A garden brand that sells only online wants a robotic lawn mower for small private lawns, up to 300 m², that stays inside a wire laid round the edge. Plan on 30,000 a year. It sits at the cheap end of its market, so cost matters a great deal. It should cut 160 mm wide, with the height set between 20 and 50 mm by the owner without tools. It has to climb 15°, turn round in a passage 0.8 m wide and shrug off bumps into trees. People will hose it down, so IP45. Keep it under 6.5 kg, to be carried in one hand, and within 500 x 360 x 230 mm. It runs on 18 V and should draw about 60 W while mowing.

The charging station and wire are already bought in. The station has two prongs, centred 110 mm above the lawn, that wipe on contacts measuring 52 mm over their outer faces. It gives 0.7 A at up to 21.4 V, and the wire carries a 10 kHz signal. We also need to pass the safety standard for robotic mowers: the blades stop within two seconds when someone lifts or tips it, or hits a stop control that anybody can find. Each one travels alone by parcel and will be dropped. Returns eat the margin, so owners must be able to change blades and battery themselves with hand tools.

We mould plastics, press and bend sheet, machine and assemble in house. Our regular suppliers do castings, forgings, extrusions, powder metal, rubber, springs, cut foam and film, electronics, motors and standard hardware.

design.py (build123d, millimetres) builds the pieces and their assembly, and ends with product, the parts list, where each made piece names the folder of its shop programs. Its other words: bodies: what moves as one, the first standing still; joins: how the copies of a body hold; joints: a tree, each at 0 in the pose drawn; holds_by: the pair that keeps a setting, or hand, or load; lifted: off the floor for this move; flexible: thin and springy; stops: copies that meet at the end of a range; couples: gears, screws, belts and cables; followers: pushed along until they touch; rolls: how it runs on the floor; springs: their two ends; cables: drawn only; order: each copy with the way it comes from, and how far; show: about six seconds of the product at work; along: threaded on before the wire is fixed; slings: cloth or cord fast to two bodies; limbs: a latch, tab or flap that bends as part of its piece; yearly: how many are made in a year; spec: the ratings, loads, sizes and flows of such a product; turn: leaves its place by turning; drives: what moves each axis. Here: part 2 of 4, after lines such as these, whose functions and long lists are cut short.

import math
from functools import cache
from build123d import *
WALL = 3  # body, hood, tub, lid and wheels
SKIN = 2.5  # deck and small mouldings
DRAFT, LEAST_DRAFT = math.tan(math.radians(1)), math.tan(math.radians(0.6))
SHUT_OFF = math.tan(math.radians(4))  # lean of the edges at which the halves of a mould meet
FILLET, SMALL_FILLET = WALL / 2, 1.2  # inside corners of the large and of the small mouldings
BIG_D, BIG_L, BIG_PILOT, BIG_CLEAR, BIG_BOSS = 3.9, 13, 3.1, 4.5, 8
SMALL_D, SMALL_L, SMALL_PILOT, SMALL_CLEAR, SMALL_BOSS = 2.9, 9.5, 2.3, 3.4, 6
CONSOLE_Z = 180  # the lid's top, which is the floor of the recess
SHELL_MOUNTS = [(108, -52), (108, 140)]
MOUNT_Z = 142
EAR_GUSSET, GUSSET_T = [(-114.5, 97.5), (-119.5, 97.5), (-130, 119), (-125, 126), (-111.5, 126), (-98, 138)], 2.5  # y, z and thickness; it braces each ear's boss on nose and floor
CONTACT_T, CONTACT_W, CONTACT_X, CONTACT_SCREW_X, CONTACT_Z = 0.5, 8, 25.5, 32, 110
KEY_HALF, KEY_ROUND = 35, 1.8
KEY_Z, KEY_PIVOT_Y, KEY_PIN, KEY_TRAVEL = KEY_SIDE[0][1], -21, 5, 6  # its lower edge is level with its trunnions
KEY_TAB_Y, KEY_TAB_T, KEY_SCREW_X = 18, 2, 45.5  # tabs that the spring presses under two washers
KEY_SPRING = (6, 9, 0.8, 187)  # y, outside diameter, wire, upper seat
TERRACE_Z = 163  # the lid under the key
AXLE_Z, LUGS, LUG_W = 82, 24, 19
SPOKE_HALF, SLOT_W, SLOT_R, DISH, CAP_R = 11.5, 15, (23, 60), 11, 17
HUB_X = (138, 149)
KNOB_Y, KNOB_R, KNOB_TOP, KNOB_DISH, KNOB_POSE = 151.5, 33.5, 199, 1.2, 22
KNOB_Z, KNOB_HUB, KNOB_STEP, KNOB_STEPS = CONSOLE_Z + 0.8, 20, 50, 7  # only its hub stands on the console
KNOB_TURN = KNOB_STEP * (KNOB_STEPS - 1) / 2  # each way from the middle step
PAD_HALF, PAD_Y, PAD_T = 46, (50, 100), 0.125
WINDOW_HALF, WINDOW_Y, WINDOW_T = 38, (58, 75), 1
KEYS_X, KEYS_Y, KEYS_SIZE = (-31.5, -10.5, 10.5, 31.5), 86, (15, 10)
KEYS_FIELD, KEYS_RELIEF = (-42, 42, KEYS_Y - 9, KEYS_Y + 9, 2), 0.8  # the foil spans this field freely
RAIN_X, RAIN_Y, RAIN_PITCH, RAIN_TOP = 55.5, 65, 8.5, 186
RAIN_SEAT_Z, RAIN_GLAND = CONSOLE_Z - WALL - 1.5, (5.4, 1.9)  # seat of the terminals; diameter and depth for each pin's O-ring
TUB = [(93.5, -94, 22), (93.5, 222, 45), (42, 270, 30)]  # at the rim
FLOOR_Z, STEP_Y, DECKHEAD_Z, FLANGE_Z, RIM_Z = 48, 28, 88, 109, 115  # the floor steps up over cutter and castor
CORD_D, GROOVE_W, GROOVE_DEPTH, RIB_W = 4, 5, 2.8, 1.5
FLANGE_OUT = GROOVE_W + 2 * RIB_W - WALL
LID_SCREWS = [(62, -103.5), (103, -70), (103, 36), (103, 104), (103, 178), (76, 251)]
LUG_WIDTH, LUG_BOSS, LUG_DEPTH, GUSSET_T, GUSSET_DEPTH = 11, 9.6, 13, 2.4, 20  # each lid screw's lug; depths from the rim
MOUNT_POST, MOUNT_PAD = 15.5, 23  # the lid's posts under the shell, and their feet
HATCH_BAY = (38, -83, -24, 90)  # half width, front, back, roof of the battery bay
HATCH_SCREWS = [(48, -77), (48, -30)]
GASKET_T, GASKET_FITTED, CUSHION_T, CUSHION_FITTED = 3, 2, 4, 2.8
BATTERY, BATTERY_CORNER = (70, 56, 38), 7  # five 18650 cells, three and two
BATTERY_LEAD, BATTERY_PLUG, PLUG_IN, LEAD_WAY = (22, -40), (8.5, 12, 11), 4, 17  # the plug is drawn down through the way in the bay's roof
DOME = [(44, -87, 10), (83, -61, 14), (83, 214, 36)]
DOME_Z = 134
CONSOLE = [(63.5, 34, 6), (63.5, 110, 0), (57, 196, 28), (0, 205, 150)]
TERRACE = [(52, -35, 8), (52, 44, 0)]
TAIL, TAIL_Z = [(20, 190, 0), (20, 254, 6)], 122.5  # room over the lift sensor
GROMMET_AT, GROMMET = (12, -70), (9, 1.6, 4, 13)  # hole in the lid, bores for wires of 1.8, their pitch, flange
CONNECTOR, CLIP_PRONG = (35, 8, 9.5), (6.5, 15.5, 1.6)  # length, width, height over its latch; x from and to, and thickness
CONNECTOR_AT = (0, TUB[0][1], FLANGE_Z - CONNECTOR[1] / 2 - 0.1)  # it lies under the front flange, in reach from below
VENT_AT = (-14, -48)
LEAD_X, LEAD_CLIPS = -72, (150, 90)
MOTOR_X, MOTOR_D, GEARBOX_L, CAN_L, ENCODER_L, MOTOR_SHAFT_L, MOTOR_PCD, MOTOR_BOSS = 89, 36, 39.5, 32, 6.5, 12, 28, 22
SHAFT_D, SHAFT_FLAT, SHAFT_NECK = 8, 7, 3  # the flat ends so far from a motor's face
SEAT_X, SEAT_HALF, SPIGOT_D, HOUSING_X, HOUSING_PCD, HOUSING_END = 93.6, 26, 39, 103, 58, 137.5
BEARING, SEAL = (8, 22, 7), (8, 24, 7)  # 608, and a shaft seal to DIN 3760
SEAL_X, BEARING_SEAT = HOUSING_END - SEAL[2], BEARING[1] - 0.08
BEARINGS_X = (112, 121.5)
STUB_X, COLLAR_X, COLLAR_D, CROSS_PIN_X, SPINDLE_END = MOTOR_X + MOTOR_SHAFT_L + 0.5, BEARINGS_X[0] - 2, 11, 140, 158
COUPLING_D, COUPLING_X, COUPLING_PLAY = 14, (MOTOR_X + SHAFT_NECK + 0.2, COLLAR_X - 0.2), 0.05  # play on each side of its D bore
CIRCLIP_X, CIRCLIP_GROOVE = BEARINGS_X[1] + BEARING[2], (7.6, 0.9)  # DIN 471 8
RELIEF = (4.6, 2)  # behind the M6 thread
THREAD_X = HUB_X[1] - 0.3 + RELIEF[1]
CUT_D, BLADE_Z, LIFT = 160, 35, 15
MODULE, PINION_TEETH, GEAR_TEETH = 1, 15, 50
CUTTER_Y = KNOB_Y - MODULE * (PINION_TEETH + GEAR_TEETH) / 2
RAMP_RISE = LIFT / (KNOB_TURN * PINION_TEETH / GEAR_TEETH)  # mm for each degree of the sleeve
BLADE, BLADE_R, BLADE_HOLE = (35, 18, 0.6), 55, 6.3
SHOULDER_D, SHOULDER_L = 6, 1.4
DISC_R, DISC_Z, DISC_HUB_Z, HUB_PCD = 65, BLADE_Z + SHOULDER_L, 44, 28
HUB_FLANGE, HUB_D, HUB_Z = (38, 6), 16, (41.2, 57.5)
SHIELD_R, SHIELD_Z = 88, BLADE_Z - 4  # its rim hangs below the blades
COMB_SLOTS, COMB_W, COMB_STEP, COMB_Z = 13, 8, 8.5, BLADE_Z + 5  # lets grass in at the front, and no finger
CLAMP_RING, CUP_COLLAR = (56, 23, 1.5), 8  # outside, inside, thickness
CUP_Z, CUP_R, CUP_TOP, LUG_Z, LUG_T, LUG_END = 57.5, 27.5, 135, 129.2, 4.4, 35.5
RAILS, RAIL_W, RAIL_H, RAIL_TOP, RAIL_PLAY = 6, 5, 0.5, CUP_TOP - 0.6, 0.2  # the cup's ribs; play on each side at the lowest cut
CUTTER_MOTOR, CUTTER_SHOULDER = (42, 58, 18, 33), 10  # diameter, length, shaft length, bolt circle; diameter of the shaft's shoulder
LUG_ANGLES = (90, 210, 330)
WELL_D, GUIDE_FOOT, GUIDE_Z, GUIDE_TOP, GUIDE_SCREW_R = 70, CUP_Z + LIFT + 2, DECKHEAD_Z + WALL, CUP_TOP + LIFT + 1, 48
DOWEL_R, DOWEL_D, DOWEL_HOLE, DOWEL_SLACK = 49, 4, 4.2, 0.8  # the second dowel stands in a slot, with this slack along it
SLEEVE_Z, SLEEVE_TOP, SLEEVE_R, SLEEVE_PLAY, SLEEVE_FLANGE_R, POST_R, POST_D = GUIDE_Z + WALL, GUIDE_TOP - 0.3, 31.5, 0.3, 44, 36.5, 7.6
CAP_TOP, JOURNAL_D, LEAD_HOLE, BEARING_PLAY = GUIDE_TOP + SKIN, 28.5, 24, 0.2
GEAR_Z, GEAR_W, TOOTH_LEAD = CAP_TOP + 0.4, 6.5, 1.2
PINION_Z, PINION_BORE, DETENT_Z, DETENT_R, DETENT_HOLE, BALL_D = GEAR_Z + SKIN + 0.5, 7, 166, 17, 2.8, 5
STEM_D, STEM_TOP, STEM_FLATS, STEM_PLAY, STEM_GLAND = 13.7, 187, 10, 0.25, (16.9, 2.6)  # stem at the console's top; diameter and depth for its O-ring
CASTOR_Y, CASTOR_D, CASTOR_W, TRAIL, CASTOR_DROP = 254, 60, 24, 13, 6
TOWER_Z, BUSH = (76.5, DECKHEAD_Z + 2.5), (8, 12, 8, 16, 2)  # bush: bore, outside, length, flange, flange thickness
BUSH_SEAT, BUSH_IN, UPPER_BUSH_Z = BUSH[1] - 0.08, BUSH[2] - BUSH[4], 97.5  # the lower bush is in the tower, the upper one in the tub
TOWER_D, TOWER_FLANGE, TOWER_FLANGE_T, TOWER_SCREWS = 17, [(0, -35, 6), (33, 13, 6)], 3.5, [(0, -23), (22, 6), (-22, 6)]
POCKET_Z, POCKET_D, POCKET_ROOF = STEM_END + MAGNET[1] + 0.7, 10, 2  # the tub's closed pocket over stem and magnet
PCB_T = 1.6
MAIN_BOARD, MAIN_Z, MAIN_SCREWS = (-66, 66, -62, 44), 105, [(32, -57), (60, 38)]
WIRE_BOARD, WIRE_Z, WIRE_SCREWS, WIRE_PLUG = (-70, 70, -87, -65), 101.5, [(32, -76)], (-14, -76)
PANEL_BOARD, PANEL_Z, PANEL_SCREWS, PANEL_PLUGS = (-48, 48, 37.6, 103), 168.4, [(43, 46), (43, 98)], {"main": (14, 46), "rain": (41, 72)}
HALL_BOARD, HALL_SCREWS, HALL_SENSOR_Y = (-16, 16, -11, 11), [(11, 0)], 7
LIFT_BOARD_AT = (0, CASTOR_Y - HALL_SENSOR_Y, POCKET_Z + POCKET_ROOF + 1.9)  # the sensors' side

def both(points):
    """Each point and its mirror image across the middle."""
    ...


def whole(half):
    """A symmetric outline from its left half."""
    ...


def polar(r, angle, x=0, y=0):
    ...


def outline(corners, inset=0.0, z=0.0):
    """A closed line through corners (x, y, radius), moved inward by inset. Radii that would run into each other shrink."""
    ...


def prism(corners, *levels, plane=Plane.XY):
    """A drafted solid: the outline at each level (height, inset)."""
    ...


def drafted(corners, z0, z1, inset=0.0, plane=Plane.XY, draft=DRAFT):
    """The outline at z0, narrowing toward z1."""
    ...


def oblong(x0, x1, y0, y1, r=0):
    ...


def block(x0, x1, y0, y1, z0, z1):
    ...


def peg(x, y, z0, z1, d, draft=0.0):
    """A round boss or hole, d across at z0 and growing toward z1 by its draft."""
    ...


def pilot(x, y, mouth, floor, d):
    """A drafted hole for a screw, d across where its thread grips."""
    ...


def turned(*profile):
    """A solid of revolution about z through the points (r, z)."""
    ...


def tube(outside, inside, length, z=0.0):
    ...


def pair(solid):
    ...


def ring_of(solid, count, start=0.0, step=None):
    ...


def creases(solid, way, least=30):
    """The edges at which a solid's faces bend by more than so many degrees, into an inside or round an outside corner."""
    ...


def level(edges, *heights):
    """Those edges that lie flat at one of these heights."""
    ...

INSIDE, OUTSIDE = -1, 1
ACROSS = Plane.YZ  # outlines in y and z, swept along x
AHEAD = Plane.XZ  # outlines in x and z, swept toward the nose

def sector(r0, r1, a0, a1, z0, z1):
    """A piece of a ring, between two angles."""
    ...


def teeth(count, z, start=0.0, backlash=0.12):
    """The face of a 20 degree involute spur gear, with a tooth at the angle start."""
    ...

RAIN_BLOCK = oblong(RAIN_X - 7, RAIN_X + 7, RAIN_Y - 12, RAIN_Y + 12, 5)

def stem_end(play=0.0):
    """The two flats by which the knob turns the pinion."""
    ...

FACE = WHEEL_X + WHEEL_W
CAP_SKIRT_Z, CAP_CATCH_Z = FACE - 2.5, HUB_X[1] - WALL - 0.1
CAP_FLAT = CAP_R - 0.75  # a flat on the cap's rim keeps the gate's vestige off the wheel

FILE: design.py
@cache
def make_hub_cap():
    """Round cap over the wheel nut; its barbs are ramped both ways, so that it can be prised off."""
    catch, inner, outer = CAP_CATCH_Z, CAP_R - 1.9, CAP_R - 0.4
    leg = turned((inner, CAP_SKIRT_Z + 1), (outer, CAP_SKIRT_Z + 1), (outer + 0.1, catch), (outer, catch - 2.5), (inner + 0.2, catch - 2.5))
    barb = turned((outer - 0.5, catch + 0.2), (outer, catch + 0.2), (outer + 0.75, catch - 0.55), (outer + 0.75, catch - 0.9), (outer - 0.1, catch - 2.5), (outer - 0.5, catch - 2.5))
    with BuildPart() as cap:
        add(turned((0, FACE + 0.6), (CAP_R - 5, FACE + 0.6), (CAP_R - 4, FACE + 1.4), (CAP_R - 1.2, FACE + 1.4), (outer, FACE + 0.6), (outer + 0.05, CAP_SKIRT_Z),
                   (inner - 0.05, CAP_SKIRT_Z), (inner - 0.1, FACE - 1), (0, FACE - 1)))
        add(ring_of(leg & drafted(oblong(0, 20, -3.6, 3.6), CAP_SKIRT_Z + 1, catch - 3), 3))
        add(ring_of(barb & block(0, 20, -2.4, 2.4, 140, 150), 3))
        add(ring_of(leg & drafted(oblong(0, 20, -3, 3), CAP_SKIRT_Z + 1, HUB_X[1]), 3, 60))  # feet that stand on the hub
        split(bisect_by=Plane((0, CAP_FLAT, CAP_SKIRT_Z), z_dir=(0, -1, -DRAFT)))
    return cap.part


# ---------------------------------------------------------------- sealed chassis
GUIDE_SCREWS = [polar(GUIDE_SCREW_R, a + 60, 0, CUTTER_Y) for a in LUG_ANGLES]
CLIP_Y = CONNECTOR_AT[1] - CONNECTOR[1] - 0.1  # the prongs' inner face
BARB_Z = CONNECTOR_AT[2] - CONNECTOR[1] / 2 - 0.1
HOUSING_SCREWS = [polar(HOUSING_PCD / 2, a) for a in (45, 135, 225, 315)]
MOTOR_SCREWS = [polar(MOTOR_PCD / 2, a) for a in (45, 135, 225, 315)]
ON_AXLE = Location(Plane((0, 0, AXLE_Z), x_dir=(0, -1, 0), z_dir=(1, 0, 0)))  # z along the axle, to the left


def bay(inset):
    half, front, back, roof = HATCH_BAY
    return drafted(oblong(-half, half, front, back, 4), roof + inset, FLOOR_Z - 5, -inset, draft=-DRAFT)


@cache
def tub_form(inset):
    """The tub as a solid: low under battery and motors, high over cutter and castor."""
    form = prism(whole(TUB), (FLOOR_Z + inset, inset + (RIM_Z - FLOOR_Z - inset) * DRAFT), (RIM_Z + inset, inset - inset * DRAFT))
    step = prism([(STEP_Y - 1, 30), (STEP_Y, DECKHEAD_Z, 3), (320, DECKHEAD_Z), (320, 30)], (-120, -inset), (120, -inset), plane=ACROSS)
    return form.cut(step, bay(inset))


def rim(outer, inner, z0, z1):
    """A band round the tub's rim, between two insets at z0; it narrows toward z1."""
    return drafted(whole(TUB), z0, z1, outer).cut(drafted(whole(TUB), z0, z1, inner, draft=-DRAFT))


def on_rim(x, y):
    """The place of a lug that stands off the rim; its x axis points outward."""
    return Plane((x, y, 0), x_dir=Vector(x, y) - outline(whole(TUB)).closest_points((x, y, 0))[0]).location


def lug(width, neck):
    """A round-ended lug that keeps its full width into the flange."""
    half = width / 2
    return [(-neck, -half, 0), (half, -half, half), (half, half, half), (-neck, half, 0)]


def axle_holes(start=MOTOR_X - 1):
    return [peg(0, 0, start, SEAT_X + 1, MOTOR_BOSS + 0.1), *(peg(x, y, start, SEAT_X + 1, SMALL_CLEAR) for x, y in MOTOR_SCREWS)]


def clip_band():
    """The width of a prong and of the window over its barb; both widen toward the flange."""
    x0, x1, _ = CLIP_PRONG
    low, high = ((z, (BARB_Z - z) * SHUT_OFF) for z in (BARB_Z - 4, RIM_Z))
    return prism(oblong(x0, x1, CLIP_Y - 5, CLIP_Y + 5), low, high)


def clip_windows(low):
    """Tapered blades of the core form the upper faces of the barbs through these."""
    top = FLANGE_Z + WALL
    blade = [(CLIP_Y, low), *((CLIP_Y + 1.8 + (z - BARB_Z) * SHUT_OFF, z) for z in (low, top)), (CLIP_Y, top)]
    return pair(prism(blade, (0, 0), (30, 0), plane=ACROSS) & clip_band())


@cache
def make_tub():
    """Chassis tub with the seats of both gearmotors, the battery bay, the cutter's well and the castor's closed pocket."""
    roof, high = HATCH_BAY[3] + WALL, DECKHEAD_Z + WALL
    lift_x, lift_y, lift_z = LIFT_BOARD_AT
    _, x1, prong = CLIP_PRONG
    hook = [(CLIP_Y, FLANGE_Z + 1), (CLIP_Y, BARB_Z), (CLIP_Y + 0.7, BARB_Z), (CLIP_Y + 0.7, BARB_Z - 0.4), (CLIP_Y - 0.4, BARB_Z - 2.8), (CLIP_Y - prong + 0.3, BARB_Z - 2.8), (CLIP_Y - prong, FLANGE_Z + 1)]
    posts = [(x, y, roof if y < 0 else high, MAIN_Z) for x, y in both(MAIN_SCREWS)] + [(x, y, roof, WIRE_Z) for x, y in both(WIRE_SCREWS)]
    posts += [(lift_x + x, lift_y, high, lift_z) for x, _ in both(HALL_SCREWS)]
    with BuildPart() as seat:  # square to the axle, with a spigot and four bosses for the axle housing
        add(drafted(oblong(-SEAT_HALF, SEAT_HALF, -SEAT_HALF, SEAT_HALF, 5), MOTOR_X + 2.2, SEAT_X))
        add(turned((SPIGOT_D / 2 - 2, SEAT_X), (SPIGOT_D / 2, SEAT_X), (SPIGOT_D / 2 - 0.05, SEAT_X + 3.1), (SPIGOT_D / 2 - 0.5, SEAT_X + 3.6), (SPIGOT_D / 2 - 1.9, SEAT_X + 3.6)))
        add([peg(x, y, HOUSING_X, SEAT_X, BIG_BOSS, DRAFT) for x, y in HOUSING_SCREWS])
    lugs = [on_rim(x, y) for x, y in both(LID_SCREWS)]
    gusset = prism([(0, FLANGE_Z), (0, RIM_Z - LUG_DEPTH + 0.5), (-LUG_BOSS / 2, RIM_Z - LUG_DEPTH + 0.5), (-11, RIM_Z - GUSSET_DEPTH), (-11, FLANGE_Z)], (-2, 0), (2, 0), plane=AHEAD)
    gusset &= drafted(oblong(-12, 1, -GUSSET_T / 2, GUSSET_T / 2), FLANGE_Z, RIM_Z - GUSSET_DEPTH, draft=LEAST_DRAFT)
    with BuildPart() as flange:
        add([rim(-FLANGE_OUT, 1, FLANGE_Z, RIM_Z), *(drafted(lug(LUG_WIDTH, 7), FLANGE_Z, RIM_Z).moved(at) for at in lugs)])
        fillet(creases(flange.part, INSIDE), WALL)
    with BuildPart() as room:
        add(tub_form(WALL))
        fillet(creases(room.part, OUTSIDE).filter_by_position(Axis.Z, 0, RIM_Z), FILLET)
        fillet(level(creases(room.part, INSIDE), roof), WALL)
    with BuildPart() as tub:
        add(tub_form(0))
        add(pair(drafted(oblong(SHIELD_R + 1.5, SHIELD_R + 4.5, STEP_Y - 2, 212), DECKHEAD_Z + 1, FLOOR_Z + 2, draft=LEAST_DRAFT)))  # guards beside the cutter
        add(flange.part)
        corners = creases(tub.part, INSIDE)
        fillet(level(corners, FLANGE_Z, HATCH_BAY[3]) + level(corners.filter_by_position(Axis.X, -SHIELD_R - 2, SHIELD_R + 2), DECKHEAD_Z), FILLET)
        add(block(-CONNECTOR[0] / 2 - 1, CONNECTOR[0] / 2 + 1, CLIP_Y, CONNECTOR_AT[1], BARB_Z, FLANGE_Z), mode=Mode.SUBTRACT)  # the charge connector lies in this corner
        add([solid.moved(at) for at in lugs for solid in (peg(0, 0, FLANGE_Z, RIM_Z - LUG_DEPTH, LUG_BOSS, -DRAFT), gusset)])  # each screw's boss is tied to the wall
        add(room.part, mode=Mode.SUBTRACT)
        add(rim(RIB_W - FLANGE_OUT, WALL - RIB_W, RIM_Z, RIM_Z - GROOVE_DEPTH), mode=Mode.SUBTRACT)  # seal groove
        add(drafted(oblong(-x1 - SKIN, x1 + SKIN, CLIP_Y - prong - 0.3, TUB[0][1] - FLANGE_OUT + 1), FLANGE_Z, FLANGE_Z + SKIN))  # clip for the charge connector
        add(clip_windows(FLANGE_Z), mode=Mode.SUBTRACT)
        add(pair(prism(hook, (0, 0), (30, 0), plane=ACROSS) & clip_band()))
        add(pair(seat.part.moved(ON_AXLE)))
        add([rail for y in {round(y, 3) for y, _ in MOTOR_SCREWS}
             for rail in pair(prism([(y - 3.5, FLOOR_Z + 1), (y + 3.5, FLOOR_Z + 1), (y + 3, AXLE_Z + 15), (y - 3, AXLE_Z + 15)], (MOTOR_X, 0), (MOTOR_X + WALL, 0), plane=ACROSS))])  # square faces for the gearboxes
        add([peg(x, y, FLOOR_Z + 15, FLOOR_Z + 1, BIG_BOSS, DRAFT) for x, y in both(HATCH_SCREWS)])
        add([peg(x, y, DECKHEAD_Z - 10, DECKHEAD_Z + 1, BIG_BOSS, DRAFT) for x, y in GUIDE_SCREWS])
        add(pair(turned((0, high - 1), (DOWEL_D / 2, high - 1), (DOWEL_D / 2, high + 2.2), (DOWEL_D / 2 - 0.5, high + 2.7), (0, high + 2.7)).translate((DOWEL_R, CUTTER_Y, 0))))  # dowels for the guide
        add([peg(x, y, top, foot - 1, SMALL_BOSS, DRAFT) for x, y, foot, top in posts])
        add([peg(0, CASTOR_Y, UPPER_BUSH_Z + SKIN, DECKHEAD_Z + 1, TOWER_D + 4.2, DRAFT), peg(0, CASTOR_Y, POCKET_Z + POCKET_ROOF, UPPER_BUSH_Z, BUSH[1] + 4.6, DRAFT),
             *(peg(x, CASTOR_Y + y, high + 10, DECKHEAD_Z + 1, BIG_BOSS, DRAFT) for x, y in TOWER_SCREWS)])
        add([drafted(oblong(LEAD_X + s * 2.1, LEAD_X + s * 4.3, y - 3, y + 3), high - 1, high + 16) for s in (1, -1) for y in LEAD_CLIPS])  # forks for the lift sensor's lead
        add([drafted(oblong(-91, 91, y - 1, y + 1), high - 1, high + 8) for y in (56, 180, 212)])  # ribs on the high floor
        add(pair(drafted(oblong(57, 59, STEP_Y + 18, 246), high - 1, high + 8)))
        add([rib for y in (-64, -44) for rib in pair(drafted(oblong(HATCH_BAY[0] + 2, 90.5, y - 1, y + 1), FLOOR_Z + 1, FLOOR_Z + 13))])
        add([peg(0, CASTOR_Y, UPPER_BUSH_Z, DECKHEAD_Z, TOWER_D, LEAST_DRAFT), peg(0, CASTOR_Y, UPPER_BUSH_Z, UPPER_BUSH_Z + BUSH_IN + 0.3, BUSH_SEAT), peg(0, CASTOR_Y, POCKET_Z, UPPER_BUSH_Z, POCKET_D, DRAFT),
             *(pilot(x, CASTOR_Y + y, DECKHEAD_Z, high + 7.5, BIG_PILOT) for x, y in TOWER_SCREWS)], mode=Mode.SUBTRACT)
        add([*(h for hole in axle_holes() + [pilot(x, y, HOUSING_X, SEAT_X - 1.4, BIG_PILOT) for x, y in HOUSING_SCREWS] for h in pair(hole.moved(ON_AXLE))),
             *(pilot(x, y, RIM_Z, RIM_Z - 11, BIG_PILOT) for x, y in both(LID_SCREWS)), *(pilot(x, y, FLOOR_Z, FLOOR_Z + 12.5, BIG_PILOT) for x, y in both(HATCH_SCREWS)),
             *(pilot(x, y, high, DECKHEAD_Z - 8, BIG_PILOT) for x, y in GUIDE_SCREWS), *(pilot(x, y, top, foot, SMALL_PILOT) for x, y, foot, top in posts),
             peg(0, CUTTER_Y, DECKHEAD_Z - 1, high + 1, WELL_D), peg(*BATTERY_LEAD, roof - 5, roof + 1, LEAD_WAY)], mode=Mode.SUBTRACT)
    return tub.part


@cache
def make_seal_cord():
    """Sponge cord in the rim's groove."""
    path = outline(whole(TUB), WALL - RIB_W - GROOVE_W / 2, RIM_Z - GROOVE_DEPTH + CORD_D / 2)
    with BuildPart() as cord:
        with BuildSketch(Plane(path @ 0, z_dir=path % 0)):
            Circle(CORD_D / 2)
        sweep(path=path)
    return cord.part


@cache
def lid_form(inset):
    """The lid's rises as a solid: a dome over the boards, the console, the stop key's terrace, the room over the lift sensor and the posts under the shell."""
    foot = RIM_Z - 3
    rises = [drafted(whole(corners), top - inset, foot, inset, draft=-DRAFT) for corners, top in ((DOME, DOME_Z), (CONSOLE, CONSOLE_Z), (TERRACE, TERRACE_Z), (TAIL, TAIL_Z))]
    return rises[0].fuse(*rises[1:], *(peg(x, y, MOUNT_Z - inset, foot, MOUNT_POST - 2 * inset, DRAFT) for x, y in both(SHELL_MOUNTS)))


def key_hole(x, grow=0.0):
    return oblong(x - KEYS_SIZE[0] / 2 - grow, x + KEYS_SIZE[0] / 2 + grow, KEYS_Y - KEYS_SIZE[1] / 2 - grow, KEYS_Y + KEYS_SIZE[1] / 2 + grow, 3 + grow)


def window(grow=0.0):
    return oblong(-WINDOW_HALF - grow, WINDOW_HALF + grow, WINDOW_Y[0] - grow, WINDOW_Y[1] + grow, 4 + grow)


RAIN_PINS = [(RAIN_X, RAIN_Y + s * RAIN_PITCH / 2) for s in (-1, 1)]
KEY_SCREWS = [(KEY_SCREW_X, KEY_PIVOT_Y, KEY_Z + KEY_PIN / 2 + 0.15), (KEY_SCREW_X, KEY_TAB_Y, KEY_Z + KEY_TAB_T)]
KEY_STOP = [(14, TERRACE_Z - 1), (26, TERRACE_Z - 1), *((y, KEY_Z - (y - KEY_PIVOT_Y) * math.tan(math.radians(KEY_TRAVEL))) for y in (26, 14))]  # y, z
DETENT_AT = (DETENT_R, KNOB_Y)

@cache
def make_lid():
    """Chassis lid; its console is the floor of the control recess."""
    under = CONSOLE_Z - WALL
    spring_y, spring_d, wire, _ = KEY_SPRING
    stop_r = DETENT_R + 5.2
    rib = prism([(212, RIM_Z + 2), (264, RIM_Z + 2), (264, RIM_Z + 3.6), (240, RIM_Z + 7.5), (212, DOME_Z - WALL)], (-60, 0), (60, 0), plane=ACROSS)
    ticks = ring_of(drafted(oblong(KNOB_R + 2, KNOB_R + 6.5, -0.9, 0.9), CONSOLE_Z - 0.2, CONSOLE_Z + 0.7), KNOB_STEPS, KNOB_POSE - 120 - KNOB_TURN, KNOB_STEP)
    with BuildPart() as lid:
        with BuildSketch(Plane.XY.offset(RIM_Z)):
            add(Face(outline(whole(TUB), -FLANGE_OUT)))
            add([Face(outline(lug(width, width))).moved(on_rim(x, y)) for points, width in ((LID_SCREWS, LUG_WIDTH), (SHELL_MOUNTS, MOUNT_PAD)) for x, y in both(points)])
            add(pair(Face(outline(oblong(TUB[0][0], LID_SCREWS[1][0] + LUG_WIDTH / 2, LID_SCREWS[1][1], SHELL_MOUNTS[0][1])))))  # the front post's foot runs into the next lug
        extrude(amount=WALL)
        fillet(creases(lid.part, INSIDE), FILLET)
        add(lid_form(0) & block(-150, 150, -150, 300, RIM_Z + 1, 200))
        add(lid_form(WALL), mode=Mode.SUBTRACT)
        corners = creases(lid.part, INSIDE)
        fillet(corners - level(corners, MOUNT_Z - WALL), FILLET)  # all but the seats of the shell's screws
        fillet(level(creases(lid.part, OUTSIDE), DOME_Z, DOME_Z - WALL, TERRACE_Z, TERRACE_Z - WALL), FILLET + WALL)
        fillet(level(creases(lid.part, OUTSIDE), CONSOLE_Z), WALL)  # the rain sensor stands near this edge
        fillet([edge for mouth in lid.faces().sort_by(Axis.Z)[0].inner_wires() for edge in mouth.edges()], SKIN)
        add(rim(WALL + 0.3, WALL + 2.2, RIM_Z + 1, RIM_Z - 3))  # lip that locates it in the tub
        add([rib & drafted(oblong(x - 1.2, x + 1.2, 205, 270), RIM_Z + 2, DOME_Z) for x in (-44, -21, 21, 44)])  # keep the tail down on the seal
        add([web for _, y in SHELL_MOUNTS for web in pair(drafted(oblong(DOME[2][0] - 1.5, SHELL_MOUNTS[0][0] - 6.5, y - 1.2, y + 1.2), RIM_Z + 2, DOME_Z - WALL))])
        add([peg(x, y, PANEL_Z + PCB_T, under + 1, SMALL_BOSS, DRAFT) for x, y in both(PANEL_SCREWS)])
        add(drafted(oblong(RAIN_X - 3.6, RAIN_X + 3.6, RAIN_Y - 8, RAIN_Y + 8, 3), under + 1, RAIN_SEAT_Z))
        add([peg(0, KNOB_Y, DETENT_Z + 0.3, under + 1, STEM_D + 5.5, DRAFT), peg(0, KNOB_Y, under - 2.5, under + 1, STEM_D + 9, DRAFT), peg(*DETENT_AT, DETENT_Z + 0.5, under + 1, BALL_D + 4, LEAST_DRAFT)])
        add(drafted([polar(r, a, 0, KNOB_Y) for r, a in ((stop_r, 165), (stop_r + 2.4, 165), (stop_r + 2.4, 195), (stop_r, 195))], DETENT_Z - SKIN, under + 1, draft=-LEAST_DRAFT))  # end stop of the knob
        add([drafted(oblong(-stop_r, -STEM_D / 2, KNOB_Y + y - 0.9, KNOB_Y + y + 0.9), DETENT_Z + 0.8, under + 1, draft=-LEAST_DRAFT) for y in (-4.5, 4.5)])  # webs tie it to the stem's bearing
        add([tick.translate((0, KNOB_Y, 0)) for tick in ticks])
        add([peg(x, y, z, TERRACE_Z - 1, SMALL_BOSS, DRAFT) for x, y, z in both(KEY_SCREWS)])
        add(pair(drafted(oblong(KEY_HALF + 0.45, KEY_HALF + 4, KEY_PIVOT_Y - 5, KEY_PIVOT_Y + 5), KEY_Z + KEY_TAB_T - 0.3, TERRACE_Z - 1, draft=-DRAFT)))  # saddles
        add(pair(prism(KEY_STOP, (KEY_HALF - 2.6, 0), (KEY_HALF + 0.6, 0), plane=ACROSS)))  # the key's side walls land on these
        add(peg(0, spring_y, TERRACE_Z + 3, TERRACE_Z - 1, spring_d - 2 * wire - 0.6, DRAFT))
        saddle = prism(oblong(KEY_PIVOT_Y - KEY_PIN / 2 - 0.1, KEY_PIVOT_Y + KEY_PIN / 2 + 0.1, KEY_Z - KEY_PIN / 2 - 0.1, KEY_Z + 9, 2.29), (KEY_HALF - 1, 0), (KEY_HALF + 5, 0), plane=ACROSS)
        add([*pair(saddle), peg(0, spring_y, TERRACE_Z + 3, TERRACE_Z, 4), *(pilot(x, y, z, TERRACE_Z - 1, SMALL_PILOT) for x, y, z in both(KEY_SCREWS)),
             *(pilot(x, y, PANEL_Z + PCB_T, CONSOLE_Z - 1.5, SMALL_PILOT) for x, y in both(PANEL_SCREWS)),
             *(peg(x, y, RIM_Z, RIM_Z + WALL, BIG_CLEAR) for x, y in both(LID_SCREWS)), *(peg(x, y, MOUNT_Z - 5, MOUNT_Z, BIG_CLEAR) for x, y in both(SHELL_MOUNTS)),
             peg(0, KNOB_Y, CONSOLE_Z, DETENT_Z, STEM_D + STEM_PLAY, LEAST_DRAFT), peg(0, KNOB_Y, DETENT_Z + 1, DETENT_Z, STEM_D, 1),  # the stem's bearing tapers as the stem does
             peg(0, KNOB_Y, CONSOLE_Z - STEM_GLAND[1], CONSOLE_Z, STEM_GLAND[0]), peg(*DETENT_AT, under, DETENT_Z, BALL_D + 0.05, LEAST_DRAFT),
             prism(oblong(*KEYS_FIELD), (CONSOLE_Z - KEYS_RELIEF, 0), (CONSOLE_Z, 0)),
             prism(window(-0.5), (under - 1, 0), (CONSOLE_Z, 0)), prism(window(2.1), (CONSOLE_Z - WINDOW_T, 0), (CONSOLE_Z, 0)), *(prism(key_hole(x, 0.3), (under - 1, 0), (CONSOLE_Z, 0)) for x in KEYS_X),
             *(hole for x, y in RAIN_PINS for hole in (peg(x, y, RAIN_SEAT_Z, CONSOLE_Z, SMALL_CLEAR), peg(x, y, CONSOLE_Z - RAIN_GLAND[1], CONSOLE_Z, RAIN_GLAND[0]))),
             peg(*GROMMET_AT, DOME_Z - 4, DOME_Z, GROMMET[0]), peg(*VENT_AT, DOME_Z - 4, DOME_Z, 4)], mode=Mode.SUBTRACT)
    return lid.part


def hatch_outline(grow):
    half, front, back, _ = HATCH_BAY
    return oblong(-half - grow - 10, half + grow + 10, front - grow, back + grow, 6)


HATCH_Z = FLOOR_Z - GASKET_FITTED
BATTERY_Y, BATTERY_Z = (HATCH_BAY[1] + HATCH_BAY[2]) / 2, HATCH_BAY[3] - CUSHION_FITTED - BATTERY[2]


@cache
def make_hatch():
    """Battery hatch; its ribs stiffen it and cradle the pack, and four collars limit the gasket's squeeze."""
    half, front, back, _ = HATCH_BAY
    flat, rise = BATTERY[1] / 2 - BATTERY_CORNER * (2 - math.sqrt(2)) + 0.1, 3.2
    cradle = prism(whole([(flat, BATTERY_Z), (flat + rise, BATTERY_Z + rise), (flat + rise, BATTERY_Z + 9)]), (-half, 0), (half, 0), plane=ACROSS).translate((0, BATTERY_Y, 0))
    with BuildPart() as hatch:
        add(prism(hatch_outline(8), (HATCH_Z - WALL, WALL * DRAFT), (HATCH_Z, 0)))
        add([drafted(oblong(x - 1, x + 1, front + 0.5, back - 0.5), HATCH_Z, BATTERY_Z + rise) for x in (-27, -9, 9, 27)])
        add([rib for y in (-24, -12, 0, 12, 24) for rib in pair(drafted(oblong(9, half - 1.5, BATTERY_Y + y - 1, BATTERY_Y + y + 1), HATCH_Z, BATTERY_Z + rise))])  # the ribbon lies between them
        add(cradle, mode=Mode.SUBTRACT)
        add(pair(drafted(oblong(BATTERY[0] / 2 + 0.1, half - 0.6, BATTERY_Y - 20, BATTERY_Y + 20), HATCH_Z, BATTERY_Z + 5)))
        with Locations(*((x, y, HATCH_Z + GASKET_FITTED / 2) for x, y in both(HATCH_SCREWS))):
            Cylinder(3.5, GASKET_FITTED)
            Hole(BIG_CLEAR / 2)
    return hatch.part


GASKET_OUTSIDE, GASKET_INSIDE, GASKET_HOLE = hatch_outline(7.5), oblong(-HATCH_BAY[0] - 1, HATCH_BAY[0] + 1, HATCH_BAY[1] - 1, HATCH_BAY[2] + 1, 4), 7.2
BATTERY_PAD = oblong(-8, 8, -20, 20, 3)
PAD_OUTLINE = oblong(-PAD_HALF, PAD_HALF, *PAD_Y, 7)


@cache
def make_hatch_gasket():
    with BuildPart() as gasket:
        with BuildSketch():
            add(Face(outline(GASKET_OUTSIDE)))
            add(Face(outline(GASKET_INSIDE)), mode=Mode.SUBTRACT)
            with Locations(*both(HATCH_SCREWS)):
                Circle(GASKET_HOLE / 2, mode=Mode.SUBTRACT)
        extrude(amount=GASKET_T)
    return gasket.part


@cache
def make_battery_pad():
    with BuildPart() as pad:
        with BuildSketch():
            add(Face(outline(BATTERY_PAD)))
        extrude(amount=CUSHION_T)
    return pad.part


@cache
def make_keypad():
    """Self-adhesive foil over the display and the keys; it has no adhesive over the keys' field, so that it gives there."""
    with BuildPart() as pad:
        with BuildSketch():
            add(Face(outline(PAD_OUTLINE)))
        extrude(amount=PAD_T)
    return pad.part


@cache
def make_window():
    with BuildPart() as pane:
        with BuildSketch():
            add(Face(outline(window(2))))
        extrude(amount=WINDOW_T)
    return pane.part


SWITCH_H, SWITCH_GAP, MAT_T = 5, 0.38, 0.6  # tact switch 6 x 6 x 5 with 0.25 of travel and 1.6 N; a key takes about 4.5 N


@cache
def make_key_mat():
    """Four silicone keys under the foil, on a sheet that stands on the board by two rails."""
    under, board = CONSOLE_Z - WALL, PANEL_Z + PCB_T
    with BuildPart() as mat:
        add(prism(oblong(*KEYS_FIELD), (under - MAT_T, 0), (under, 0)))
        add([prism(key_hole(x), (under, 0), (CONSOLE_Z, 0.1)) for x in KEYS_X])
        add([drafted(oblong(-40, 40, y - 0.9, y + 0.9), under - MAT_T, board) for y in (KEYS_FIELD[2] + 1, KEYS_FIELD[3] - 1)])
        with Locations(*((x, KEYS_Y, board + SWITCH_H + SWITCH_GAP) for x in KEYS_X)):
            Cylinder(2, under - board - SWITCH_H - SWITCH_GAP, align=(Align.CENTER, Align.CENTER, Align.MIN))
    return mat.part


@cache
def make_rain_block():
    """Carrier of the rain sensor's two pins."""
    with BuildPart() as rain:
        add(prism(RAIN_BLOCK, (CONSOLE_Z, 0), (RAIN_TOP, 0.2), (RAIN_TOP + 1.4, 1.6)))
        add(prism(RAIN_BLOCK, (RAIN_TOP, 3.2), (RAIN_TOP + 1.5, 2.6)), mode=Mode.SUBTRACT)
        add(drafted(RAIN_BLOCK, CONSOLE_Z, RAIN_TOP - 2, 2), mode=Mode.SUBTRACT)
        add([peg(x, y, CONSOLE_Z, RAIN_TOP - 1, 7.2, DRAFT) for x, y in RAIN_PINS])
        add([peg(x, y, CONSOLE_Z, RAIN_TOP, SMALL_CLEAR) for x, y in RAIN_PINS], mode=Mode.SUBTRACT)
    return rain.part


RAIN_PIN = [(0, -1.7), (1.7, -1.7), (2.85, -0.7), (2.85, 0), (1.5, 0), (1.5, 15.6), (1.1, 16), (0, 16)]
RAIN_SOCKET, RAIN_THREAD = (2, 1.1), 9.5  # across flats and depth; where the M3 thread begins


@cache
def make_rain_pin():
    """Stainless electrode; its shank is plain where the O-ring seals on it."""
    with BuildPart() as pin:
        add(turned(*RAIN_PIN))
        with BuildSketch(Plane.XY.offset(RAIN_PIN[0][1])):
            RegularPolygon(RAIN_SOCKET[0] / 2, 6, major_radius=False)
        extrude(amount=RAIN_SOCKET[1], mode=Mode.SUBTRACT)
    return pin.part


@cache
def make_grommet():
    """Rubber bung that grips and seals each of the two charging wires"""
    hole, bore, pitch, flange = GROMMET
    waist = hole / 2 + 0.3
    with BuildPart() as grommet:
        add(turned((0, -WALL - 1.5), (hole / 2, -WALL - 1.5), (flange / 2 - 1, 0.2 - WALL), (waist, 0.2 - WALL), (waist, -0.2), (flange / 2, -0.2), (flange / 2 - 0.1, 0.8), (flange / 2 - 1, 1.5), (0, 1.5)))
        with Locations((0, pitch / 2), (0, -pitch / 2)):
            Hole(bore / 2)
    return grommet.part


CONTACT_FOOT, CONTACT_LEG, CONTACT_TIP, CONTACT_BEND, CONTACT_LEAD = 10, 16, 3, 1, 25  # flat lengths, inner radius, angle of the lead-in
CONTACT_HEEL = CONTACT_X - CONTACT_SCREW_X + CONTACT_BEND + CONTACT_T


@cache
def make_contact():
    """Charging contact: a foot that a screw and a nut clamp at the origin, a leg along z through the port's wall, and a lead-in."""
    t, x, bend = CONTACT_T, CONTACT_HEEL, CONTACT_BEND + CONTACT_T / 2
    with BuildPart() as contact:
        with BuildSketch(Plane.XZ):
            with BuildLine():
                foot = Line((x + CONTACT_FOOT, t / 2), (x, t / 2))
                heel = JernArc(foot @ 1, foot % 1, bend, -90)
                leg = PolarLine(heel @ 1, CONTACT_LEG, 90)
                knee = JernArc(leg @ 1, leg % 1, bend, CONTACT_LEAD)
                PolarLine(knee @ 1, CONTACT_TIP, 90 + CONTACT_LEAD)
            trace(line_width=t)
        extrude(amount=CONTACT_W / 2, both=True)
        Hole(SMALL_CLEAR / 2)
    return contact.part


# ---------------------------------------------------------------- wheel drive (z is the distance from the mower's middle)
@cache
def make_axle_housing():
    """Carries two 608 bearings in bored seats, and the lip seal; its bell seals on the tub with an O-ring."""
    seat, tight, plate, bell = BEARING[1] / 2, BEARING_SEAT / 2, HOUSING_X + WALL, SPIGOT_D / 2 + 0.07
    with BuildPart() as housing:
        with BuildSketch(Plane.XY.offset(HOUSING_X)):
            RectangleRounded(2 * SEAT_HALF - 1, 2 * SEAT_HALF - 1, 5)
        extrude(amount=WALL)
        add(turned((0, SEAT_X), (bell + 3.9, SEAT_X), (bell + 4.05, HOUSING_X), (seat + 3.7, HOUSING_X), (seat + 3.3, HOUSING_END), (0, HOUSING_END)))
        add(ring_of(prism([(seat, plate), (SEAT_HALF - 3, plate), (seat + 2, plate + 22), (seat, plate + 22)], (-1, 0), (1, 0), plane=Plane.XZ) & drafted(oblong(0, 30, -1, 1), plate, plate + 23, draft=LEAST_DRAFT), 4))
        add(turned((0, SEAT_X), (bell + 2.5, SEAT_X), (bell + 2.5, SEAT_X + 1.55), (bell, SEAT_X + 1.55), (bell - 0.1, HOUSING_X), (seat + 0.6, HOUSING_X), (seat + 0.4, BEARINGS_X[0] - 0.6),
                   (tight, BEARINGS_X[0]), (tight, BEARINGS_X[0] + BEARING[2]), (seat - 1.2, BEARINGS_X[0] + BEARING[2]), (seat - 1.3, BEARINGS_X[1]), (tight, BEARINGS_X[1]),
                   (tight, CIRCLIP_X), (seat + 0.4, CIRCLIP_X + 1), (seat + 0.45, SEAL_X), (SEAL[1] / 2 - 0.07, SEAL_X), (SEAL[1] / 2, HOUSING_END - 0.5), (SEAL[1] / 2 + 0.5, HOUSING_END), (0, HOUSING_END)), mode=Mode.SUBTRACT)
        with Locations(*HOUSING_SCREWS):
            Cylinder(BIG_CLEAR / 2, 2 * plate + 1, mode=Mode.SUBTRACT)
    return housing.part


SPINDLE_PROFILE = [(SHAFT_D / 2 - 0.5, STUB_X), (SHAFT_D / 2, STUB_X + 0.5), (SHAFT_D / 2, COLLAR_X), (COLLAR_D / 2, COLLAR_X), (COLLAR_D / 2, BEARINGS_X[0]), (SHAFT_D / 2, BEARINGS_X[0]),
                   (SHAFT_D / 2, HUB_X[1] - 0.7), (SHAFT_D / 2 - 0.4, HUB_X[1] - 0.3), (3, HUB_X[1] - 0.3), (3, SPINDLE_END - 0.7), (2.3, SPINDLE_END)]


def flat(z0, z1):
    """What a flat takes off a shaft."""
    return block(SHAFT_FLAT - SHAFT_D / 2, SHAFT_D, -SHAFT_D, SHAFT_D, z0, z1)


@cache
def make_spindle():
    """Wheel spindle: a flatted stub for the coupling, a collar, two bearing seats, a hole for the cross pin and an M6 end."""
    with BuildPart() as spindle:
        add(turned((0, STUB_X), *SPINDLE_PROFILE, (0, SPINDLE_END)))
        add([flat(STUB_X, COLLAR_X), tube(COLLAR_D, *CIRCLIP_GROOVE, CIRCLIP_X), tube(6.2, *RELIEF, THREAD_X - RELIEF[1])], mode=Mode.SUBTRACT)
        add(Solid.make_cylinder(1.5, 20, Plane((0, -10, CROSS_PIN_X), z_dir=(0, 1, 0))), mode=Mode.SUBTRACT)
    return spindle.part


def d_bore(grow, z):
    """The outline of a flatted shaft, grown on every side."""
    r, x = SHAFT_D / 2 + grow, SHAFT_FLAT - SHAFT_D / 2 + grow
    y = math.sqrt(r * r - x * x)
    return Wire([Edge.make_three_point_arc((x, y, z), (-r, 0, z), (x, -y, z)), Edge.make_line((x, -y, z), (x, y, z))])


@cache
def make_coupling():
    """Sintered sleeve that floats on the flats of gearbox shaft and spindle, so that neither bears on the other's bearings."""
    start, end = COUPLING_X
    with BuildPart() as coupling:
        add(peg(0, 0, start, end, COUPLING_D))
        extrude(Face(d_bore(COUPLING_PLAY, start)), end - start, dir=(0, 0, 1), mode=Mode.SUBTRACT)
        add([Solid.make_loft([d_bore(0.65, z), d_bore(0.25, z + 0.4 * way)], ruled=True) for z, way in ((start, 1), (end, -1))], mode=Mode.SUBTRACT)  # lead-ins, with a land for the punches
    return coupling.part


# ---------------------------------------------------------------- cutter and height unit (z is the cutter's axis)
CUTTER_SCREWS = [polar(CUTTER_MOTOR[3] / 2, a) for a in (45, 135, 225, 315)]
CUTTER_FACE = CUP_Z + WALL
MOTOR_TOP = CUTTER_FACE + CUTTER_MOTOR[1]
BELLOWS_T, BELLOWS_SHIFT = 1, 1.2  # thickness of its lips; half the radial width of its wall, which is 0.8 thick in the folds
BELLOWS_GRIP, BELLOWS_BEAD = 0.5, (24.6, 0.25)  # squeeze on each side of its collar; radius and height of the bead on its lower lip
CUP_BORE = CUTTER_MOTOR[0] + 6.4  # at its floor, for an O-ring of 4


def rail_r(z):
    """The crests of the cup's ribs lie on one cone."""
    return CUP_R + RAIL_H + (z - LUG_Z) * LEAST_DRAFT


@cache
def make_cup():
    """Holds the cutter motor in an O-ring. It slides on six greased ribs; three lugs key it and rest on the sleeve's ramps, free to rise over a bump."""
    foot = rail_r(CUP_Z) - RAIL_H
    crests = turned((foot - 1, CUP_Z + 2), (foot - 0.3, CUP_Z + 2), (rail_r(CUP_Z + 5), CUP_Z + 5), (rail_r(RAIL_TOP), RAIL_TOP), (foot - 1, RAIL_TOP)).rotate(Axis.Z, 180 / RAILS)
    with BuildPart() as lug:
        with BuildSketch(ACROSS.offset(CUP_R - 1)):
            with BuildLine():
                round_foot = CenterArc((0, LUG_Z), LUG_T / 2, 180, 180)
                Polyline(round_foot @ 1, (LUG_T / 2, LUG_Z + 2.5), (-LUG_T / 2, LUG_Z + 2.5), round_foot @ 0)
            make_face()
        extrude(amount=LUG_END - CUP_R + 1)
    with BuildPart() as cup:
        add(turned((MOTOR_BOSS / 2 + 0.05, CUP_Z), (22, CUP_Z), (22, CUP_Z + 0.8), (foot, CUP_Z + 0.8), (CUP_R, LUG_Z), (CUP_R - 0.1, CUP_TOP - 0.5), (CUP_R - 0.6, CUP_TOP),
                   (CUP_R - SKIN, CUP_TOP), (CUP_BORE / 2, CUTTER_FACE), (MOTOR_BOSS / 2 + 0.05, CUTTER_FACE)))  # the rebate squeezes the bellows' lip
        add([crests & rib for rib in ring_of(drafted(oblong(0, LUG_END, -RAIL_W / 2, RAIL_W / 2), RAIL_TOP, CUP_Z), RAILS)])
        add(ring_of(lug.part, 3, LUG_ANGLES[0]))
        add([peg(x, y, CUP_Z, CUP_Z - SKIN, CUP_COLLAR) for x, y in CUTTER_SCREWS])  # collars take the screws' force past the shield
        with Locations(*((x, y, CUTTER_FACE) for x, y in CUTTER_SCREWS)):
            Cylinder(SMALL_CLEAR / 2, 2 * (WALL + SKIN) + 1, mode=Mode.SUBTRACT)
    return cup.part


STANDOFF_Z, STANDOFF_D = SLEEVE_Z + SKIN + 0.3, 7.4
GUIDE_BORE = rail_r(GUIDE_FOOT + LIFT) + RAIL_PLAY  # radius at its foot
GUIDE_RIM = (rail_r(GUIDE_TOP + LIFT) + RAIL_PLAY, SLEEVE_R - SLEEVE_PLAY - (GUIDE_TOP - SLEEVE_Z) * LEAST_DRAFT)  # radii at its top
SLOT_Z = LUG_Z - LUG_T / 2 - LIFT - 0.1


@cache
def make_guide():
    """Its bore tapers as the cup does, and holds 45 of it with 0.4 of play at the lowest cut, 73 with 1 at the highest.
    Three slots keep the cup from turning; one dowel places the flange and a second, in a slot, clocks it. The sleeve turns round the outside."""
    slot = drafted(oblong(20, 40, -LUG_T / 2 - 0.15, LUG_T / 2 + 0.15), SLOT_Z, GUIDE_TOP + 1, draft=-LEAST_DRAFT)
    inner, outer = GUIDE_RIM
    with BuildPart() as guide:
        add(turned((GUIDE_BORE, GUIDE_FOOT), (GUIDE_BORE + SKIN, GUIDE_FOOT), (GUIDE_BORE + SKIN + 0.2, GUIDE_Z + 0.8), (41, GUIDE_Z + 0.8), (41, GUIDE_Z), (GUIDE_SCREW_R + 5, GUIDE_Z),
                   (GUIDE_SCREW_R + 5, SLEEVE_Z), (SLEEVE_R - SLEEVE_PLAY, SLEEVE_Z), (outer, GUIDE_TOP - 0.4), (outer - 0.4, GUIDE_TOP), (inner + 0.4, GUIDE_TOP), (inner, GUIDE_TOP - 0.4)))
        fillet(creases(guide.part, INSIDE).sort_by(SortBy.RADIUS)[:2], SMALL_FILLET)  # where the tube meets the flange
        add(ring_of(slot, 3, LUG_ANGLES[0]), mode=Mode.SUBTRACT)
        with Locations((0, 0, (SLEEVE_Z + STANDOFF_Z) / 2)), PolarLocations(GUIDE_SCREW_R, 3, LUG_ANGLES[0] + 60):
            Cylinder(STANDOFF_D / 2, STANDOFF_Z - SLEEVE_Z)
            Hole(BIG_CLEAR / 2)
        with BuildSketch(Plane.XY.offset(GUIDE_Z)):
            with Locations((DOWEL_R, 0)):
                Circle(DOWEL_HOLE / 2)
            SlotCenterPoint((-GUIDE_SCREW_R - 5, 0), (DOWEL_SLACK - DOWEL_R, 0), DOWEL_HOLE)
        extrude(amount=WALL, mode=Mode.SUBTRACT)
    return guide.part


GEAR_CENTRES = KNOB_Y - CUTTER_Y
PIN_TOP = DETENT_Z + 1.5


@cache
def make_guide_cap():
    """Keyed in the guide's slots. It bears the gear on its collar and the pinion on its pin, which fixes their distance, and it stops the cup when the mower is turned over."""
    inner, outer = GUIDE_RIM
    half = LUG_T / 2 + 0.1 + (GUIDE_TOP - SLOT_Z) * LEAST_DRAFT
    key = tube(2 * outer - 0.4, 2 * inner - 0.4, 3, GUIDE_TOP - 3) & prism(oblong(20, 40, -half, half), (GUIDE_TOP - 3, 0.6), (GUIDE_TOP - 2.2, 0.03), (GUIDE_TOP, 0))
    pin = (PINION_BORE - BEARING_PLAY) / 2
    tip = pin - (PIN_TOP - 3 - PINION_Z) * LEAST_DRAFT
    with BuildPart() as cap:
        with BuildSketch(Plane.XY.offset(GUIDE_TOP)):
            Circle(outer)
            with Locations((0, GEAR_CENTRES)):
                Circle(pin + 0.8)
        extrude(amount=SKIN)
        add(turned((0, CAP_TOP), (JOURNAL_D / 2, CAP_TOP), (JOURNAL_D / 2, GEAR_Z + SKIN - 0.1), (JOURNAL_D / 2 - 0.6, GEAR_Z + SKIN + 0.5), (0, GEAR_Z + SKIN + 0.5)))
        add(turned((0, CAP_TOP), (pin + (PINION_Z - CAP_TOP) * LEAST_DRAFT, CAP_TOP), (tip, PIN_TOP - 3), (tip - 1.8, PIN_TOP), (0, PIN_TOP)).translate((0, GEAR_CENTRES, 0)))
        add(ring_of(key, 3, LUG_ANGLES[0]))
        add([peg(0, 0, GUIDE_TOP, GEAR_Z + SKIN + 0.5, LEAD_HOLE, DRAFT), peg(0, GEAR_CENTRES, PIN_TOP - 4, GUIDE_TOP, 2.6, LEAST_DRAFT)], mode=Mode.SUBTRACT)
    return cap.part


POSTS = [polar(POST_R, a + 60) for a in LUG_ANGLES]
POST_CORE_Z = SLEEVE_TOP - 10


@cache
def make_sleeve():
    """Three-start ramp sleeve, greased: a quarter turn lifts the cup by 30. Its tab meets a standoff of the guide at each end, which times the gears."""
    slope = math.degrees(RAMP_RISE) / (SLEEVE_R + 0.1)
    middle, top = LUG_Z - LUG_T / 2 * math.hypot(1, slope), SLEEVE_TOP + 10
    sections = [Wire.make_polygon([(30, 0, middle + a * RAMP_RISE), (37, 0, middle + a * RAMP_RISE), (37, a / 80, top), (30, a / 80, top)]).rotate(Axis.Z, a) for a in range(-52, 53, 8)]
    tab = 60 - LIFT / RAMP_RISE - math.degrees(math.asin(STANDOFF_D / 2 / GUIDE_SCREW_R)) - 0.3
    with BuildPart() as sleeve:
        add(turned((SLEEVE_R + SMALL_FILLET, SLEEVE_Z), (SLEEVE_FLANGE_R, SLEEVE_Z), (SLEEVE_FLANGE_R, SLEEVE_Z + SKIN), (LUG_END - 0.2, SLEEVE_Z + SKIN), (LUG_END - 0.8, SLEEVE_TOP),
                   (SLEEVE_R + 0.6, SLEEVE_TOP), (SLEEVE_R, SLEEVE_Z + SMALL_FILLET)))  # the chamfer clears the guide's fillet
        add(ring_of(Solid.make_loft(sections), 3, LUG_ANGLES[0]), mode=Mode.SUBTRACT)
        add([peg(x, y, SLEEVE_TOP, SLEEVE_Z, POST_D, LEAST_DRAFT) for x, y in POSTS])
        fillet(creases(sleeve.part, INSIDE).filter_by(lambda edge: edge.length > POST_D), SMALL_FILLET)  # round the wall's foot and up the posts
        add(sector(SLEEVE_FLANGE_R - 1, GUIDE_SCREW_R + 1, LUG_ANGLES[0] - tab, LUG_ANGLES[0] + tab, SLEEVE_Z, SLEEVE_Z + SKIN))
        add([hole for x, y in POSTS for hole in (peg(x, y, POST_CORE_Z, SLEEVE_Z, 4, LEAST_DRAFT), pilot(x, y, SLEEVE_TOP, POST_CORE_Z, SMALL_PILOT))], mode=Mode.SUBTRACT)
    return sleeve.part


GEAR_WEB_R, GEAR_ARM = MODULE * GEAR_TEETH / 2 + 1.6, 8
GEAR_SEAT_Z, GEAR_FOOT = SLEEVE_TOP + SKIN, 9  # the screws' heads are sunk, so that they pass under the pinion


def tooth_lead(count, z, way):
    """What the bevel takes off the ends of the teeth, which meet as the lid goes on."""
    tip = MODULE * (count / 2 + 1) + 0.1
    return turned((tip - TOOTH_LEAD, z), (tip, z), (tip, z + way * TOOTH_LEAD))


@cache
def make_height_gear():
    """Gear on the sleeve's three posts; its bore runs on the guide cap's collar."""
    web = GEAR_Z + SKIN
    with BuildPart() as gear:
        with BuildSketch(Plane.XY.offset(GEAR_Z)):
            Circle(GEAR_WEB_R)
            with PolarLocations(POST_R / 2, 3, LUG_ANGLES[0] + 60):
                Rectangle(POST_R, GEAR_ARM)
            Circle((JOURNAL_D + BEARING_PLAY) / 2, mode=Mode.SUBTRACT)
        extrude(amount=SKIN)
        add([peg(x, y, web, SLEEVE_TOP, GEAR_FOOT, -LEAST_DRAFT) for x, y in POSTS])
        extrude(teeth(GEAR_TEETH, web, 90 + 180 / GEAR_TEETH), GEAR_W, dir=(0, 0, 1))
        add([peg(0, 0, web, web + GEAR_W, MODULE * GEAR_TEETH - 7, DRAFT), tooth_lead(GEAR_TEETH, web + GEAR_W, -1)], mode=Mode.SUBTRACT)
        fillet(level(creases(gear.part, INSIDE), web).sort_by(SortBy.LENGTH)[-1], SMALL_FILLET)  # inside the toothed rim
        add([hole for x, y in POSTS for hole in (peg(x, y, GEAR_SEAT_Z, web, 5.9, LEAST_DRAFT), peg(x, y, SLEEVE_TOP, GEAR_SEAT_Z, SMALL_CLEAR))], mode=Mode.SUBTRACT)
    return gear.part


@cache
def make_pinion():
    """Pinion, greased detent plate with seven holes, stop lug and the knob's stem in one; its bore runs on the guide cap's pin."""
    plate = DETENT_Z - SKIN
    with BuildPart() as pinion:
        extrude(teeth(PINION_TEETH, PINION_Z, -90), plate - PINION_Z, dir=(0, 0, 1))
        add(tooth_lead(PINION_TEETH, PINION_Z, 1), mode=Mode.SUBTRACT)
        with BuildSketch(Plane.XY.offset(plate)):
            Circle(DETENT_R + 4)
            with Locations(*(polar(DETENT_R, KNOB_STEP * i - KNOB_TURN) for i in range(KNOB_STEPS))):
                Circle(DETENT_HOLE / 2, mode=Mode.SUBTRACT)
        extrude(amount=SKIN)
        add([sector(DETENT_R + 3, DETENT_R + 7.5, KNOB_TURN - 165, 165 - KNOB_TURN, plate, DETENT_Z), peg(0, 0, CONSOLE_Z, DETENT_Z, STEM_D, LEAST_DRAFT), stem_end().rotate(Axis.Z, KNOB_POSE)])
        fillet(level(creases(pinion.part, INSIDE), DETENT_Z), 1)
        add([peg(0, 0, PINION_Z, STEM_TOP - SKIN, PINION_BORE, -LEAST_DRAFT), peg(0, 0, PINION_Z + 0.5, PINION_Z, PINION_BORE - 0.1, 1), peg(0, 0, STEM_TOP - 3, STEM_TOP, SMALL_CLEAR),
             peg(0, 0, STEM_TOP - 1.15, STEM_TOP, 6.6)], mode=Mode.SUBTRACT)
    return pinion.part


def bellows_line(shift=0.0):
    """Corners (r, z, radius) along the bellows' wall, from its lower lip to its upper."""
    low, high, count, root, crest = CUP_Z + 3, DECKHEAD_Z - 2, 6, WELL_D / 2 - 2.5 + shift, WELL_D / 2 + 9.5 + shift
    folds = [((root, crest)[i % 2], low + (high - low) * i / count, 1 + shift / 3 * (-1, 1)[i % 2]) for i in range(count + 1)]
    return [(root, CUP_Z + BELLOWS_T / 2), *folds, (root, GUIDE_Z + BELLOWS_T / 2)]

@cache
def make_bellows():
    """Seals the cup to the tub, in 50 Shore A, with deep folds that the cup's weight draws out. The beaded lower lip is clamped under the cup.
    The greased collar is squeezed between the guide's tube and the tub's well, and the upper lip keeps it there."""
    inner, outer, t = bellows_line(-BELLOWS_SHIFT), bellows_line(BELLOWS_SHIFT), BELLOWS_T
    bore, rim_r, neck, band = GUIDE_BORE + SKIN + 0.2 - BELLOWS_GRIP, WELL_D / 2 + BELLOWS_GRIP, DECKHEAD_Z - 0.4, DECKHEAD_Z + 0.6
    bead_r, bead_h = BELLOWS_BEAD
    collar = [(outer[-1][0], neck), (rim_r, band), (rim_r, GUIDE_Z), (40, GUIDE_Z), (40, GUIDE_Z + t),
              (bore + 1.6, GUIDE_Z + t), (bore, GUIDE_Z - 0.6), (bore, band), (inner[-1][0], neck)]
    bead = [(bead_r + dr, CUP_Z + t + dz) for dr, dz in ((0.8, 0), (0.3, bead_h), (-0.3, bead_h), (-0.8, 0))]
    with BuildPart() as bellows:
        with BuildSketch(Plane.XZ):
            add(Face(outline([(22.5, CUP_Z), (outer[0][0], CUP_Z), *outer[1:-1], *collar, *inner[-2:0:-1], (inner[0][0], CUP_Z + t), *bead, (22.5, CUP_Z + t)])))
        revolve(axis=Axis.Z)
    return bellows.part


def comb():
    """The slots in the front of the shield's rim."""
    slot = drafted(oblong(SHIELD_R - 6, SHIELD_R + 2, -COMB_W / 2, COMB_W / 2), SHIELD_Z - 1, COMB_Z, draft=3 * DRAFT)
    return ring_of(slot, COMB_SLOTS, -90 - COMB_STEP * (COMB_SLOTS - 1) / 2, COMB_STEP)


@cache
def make_shield():
    """Dished guard over and round the blades; its neck and the hub form a labyrinth."""
    z, neck, edge = CUP_Z - SKIN, HUB_D / 2 + 1, SHIELD_Z
    with BuildPart() as shield:
        add(turned((neck, CUP_Z), (42, CUP_Z), (SHIELD_R - 8, CUP_Z - 7), (SHIELD_R - 0.25, CUP_Z - 13), (SHIELD_R, edge), (SHIELD_R - SKIN, edge), (SHIELD_R - SKIN - 0.3, z - 11.7),
                   (SHIELD_R - 9, z - 7), (41.8, z), (neck + 2, z), (neck + 1.9, z - 3), (neck + 0.1, z - 3)))
        add(comb(), mode=Mode.SUBTRACT)
        with Locations(*((x, y, CUP_Z) for x, y in CUTTER_SCREWS)):
            Cylinder(CUP_COLLAR / 2 + 0.1, 2 * SKIN + 0.2, mode=Mode.SUBTRACT)
    return shield.part


@cache
def make_clamp_ring():
    """Stands on the cup's collars; it carries the shield and backs the bellows' lip."""
    outside, inside, thickness = CLAMP_RING
    with BuildPart() as ring:
        with BuildSketch():
            Circle(outside / 2)
            Circle(inside / 2, mode=Mode.SUBTRACT)
            with Locations(*CUTTER_SCREWS):
                Circle(SMALL_CLEAR / 2, mode=Mode.SUBTRACT)
        extrude(amount=thickness)
    return ring.part


HUB_SCREWS = [polar(HUB_PCD / 2, a) for a in (60, 180, 300)]
HUB_PILOT = 13
HUB_PROFILE = [(HUB_PILOT / 2 - 0.5, HUB_Z[0]), (HUB_PILOT / 2, HUB_Z[0] + 0.5), (HUB_PILOT / 2, DISC_HUB_Z), (HUB_FLANGE[0] / 2, DISC_HUB_Z), (HUB_FLANGE[0] / 2, DISC_HUB_Z + HUB_FLANGE[1]),
               (HUB_D / 2, DISC_HUB_Z + HUB_FLANGE[1]), (HUB_D / 2, HUB_Z[1] - 0.5), (HUB_D / 2 - 0.5, HUB_Z[1])]


@cache
def make_cutter_hub():
    """Aluminium hub with a D bore; a screw in the shaft's end draws it against the shaft's shoulder."""
    with BuildPart() as hub:
        add(turned((0, HUB_Z[0]), *HUB_PROFILE, (0, HUB_Z[1])))
        with BuildSketch():
            Circle(SHAFT_D / 2)
            split(bisect_by=Plane.YZ.offset(SHAFT_FLAT - SHAFT_D / 2), keep=Keep.BOTTOM)
        extrude(amount=HUB_Z[1], mode=Mode.SUBTRACT)
        with Locations(*HUB_SCREWS):
            Cylinder(2, 2 * HUB_Z[1], mode=Mode.SUBTRACT)  # M4
    return hub.part


BLADE_PIVOTS = [polar(BLADE_R, a) for a in (0, 120, 240)]
INSERT_L = 6


@cache
def make_disc():
    """Dished blade disc with three threaded inserts."""
    low = DISC_HUB_Z - SKIN
    with BuildPart() as disc:
        add(turned((HUB_PILOT / 2 + 0.05, low), (18.8, low), (24.8, DISC_Z), (DISC_R, DISC_Z), (DISC_R - 0.1, DISC_Z + 5), (DISC_R - 2, DISC_Z + 5), (DISC_R - 2.1, DISC_Z + SKIN), (25.8, DISC_Z + SKIN), (19.8, DISC_HUB_Z), (HUB_PILOT / 2 + 0.05, DISC_HUB_Z)))
        add([peg(x, y, DISC_Z + 8.5, DISC_Z + 1, 10, DRAFT) for x, y in BLADE_PIVOTS])
        fillet(creases(disc.part, INSIDE), SMALL_FILLET)
        add(ring_of(drafted(oblong(22, BLADE_R - 4, -0.9, 0.9), DISC_Z + SKIN, DISC_HUB_Z - 2.2), 3))
        with Locations(*BLADE_PIVOTS):
            Cylinder(2.5, 100, mode=Mode.SUBTRACT)
        with Locations(*HUB_SCREWS):
            Cylinder(BIG_CLEAR / 2, 100, mode=Mode.SUBTRACT)
    return disc.part


BLADE_TIP = math.sqrt(CUT_D ** 2 - BLADE[1] ** 2) / 2 - BLADE_R  # its outer corners sweep the cutting circle
BLADE_BEVEL = 20


@cache
def make_blade():
    """Double-edged pivoting blade; the origin is its pivot."""
    length, width, t = BLADE
    run = t / math.tan(math.radians(BLADE_BEVEL))
    with BuildPart() as blade:
        with BuildSketch(Plane.YZ.offset(BLADE_TIP - length)):
            Polygon((-width / 2, 0), (width / 2, 0), (width / 2 - run, t), (run - width / 2, t), align=None)
        extrude(amount=length)
        Hole(BLADE_HOLE / 2)
    return blade.part


BLADE_SOCKET, BLADE_RELIEF = (3, 2), (3.1, 1.2)  # across flats and depth; diameter and length
BLADE_SCREW = [(0, -2.8), (3.6, -2.8), (5.2, -1.2), (5.2, 0), (SHOULDER_D / 2, 0), (SHOULDER_D / 2, SHOULDER_L), (2, SHOULDER_L), (2, SHOULDER_L + 6.5), (1.5, SHOULDER_L + 7), (0, SHOULDER_L + 7)]
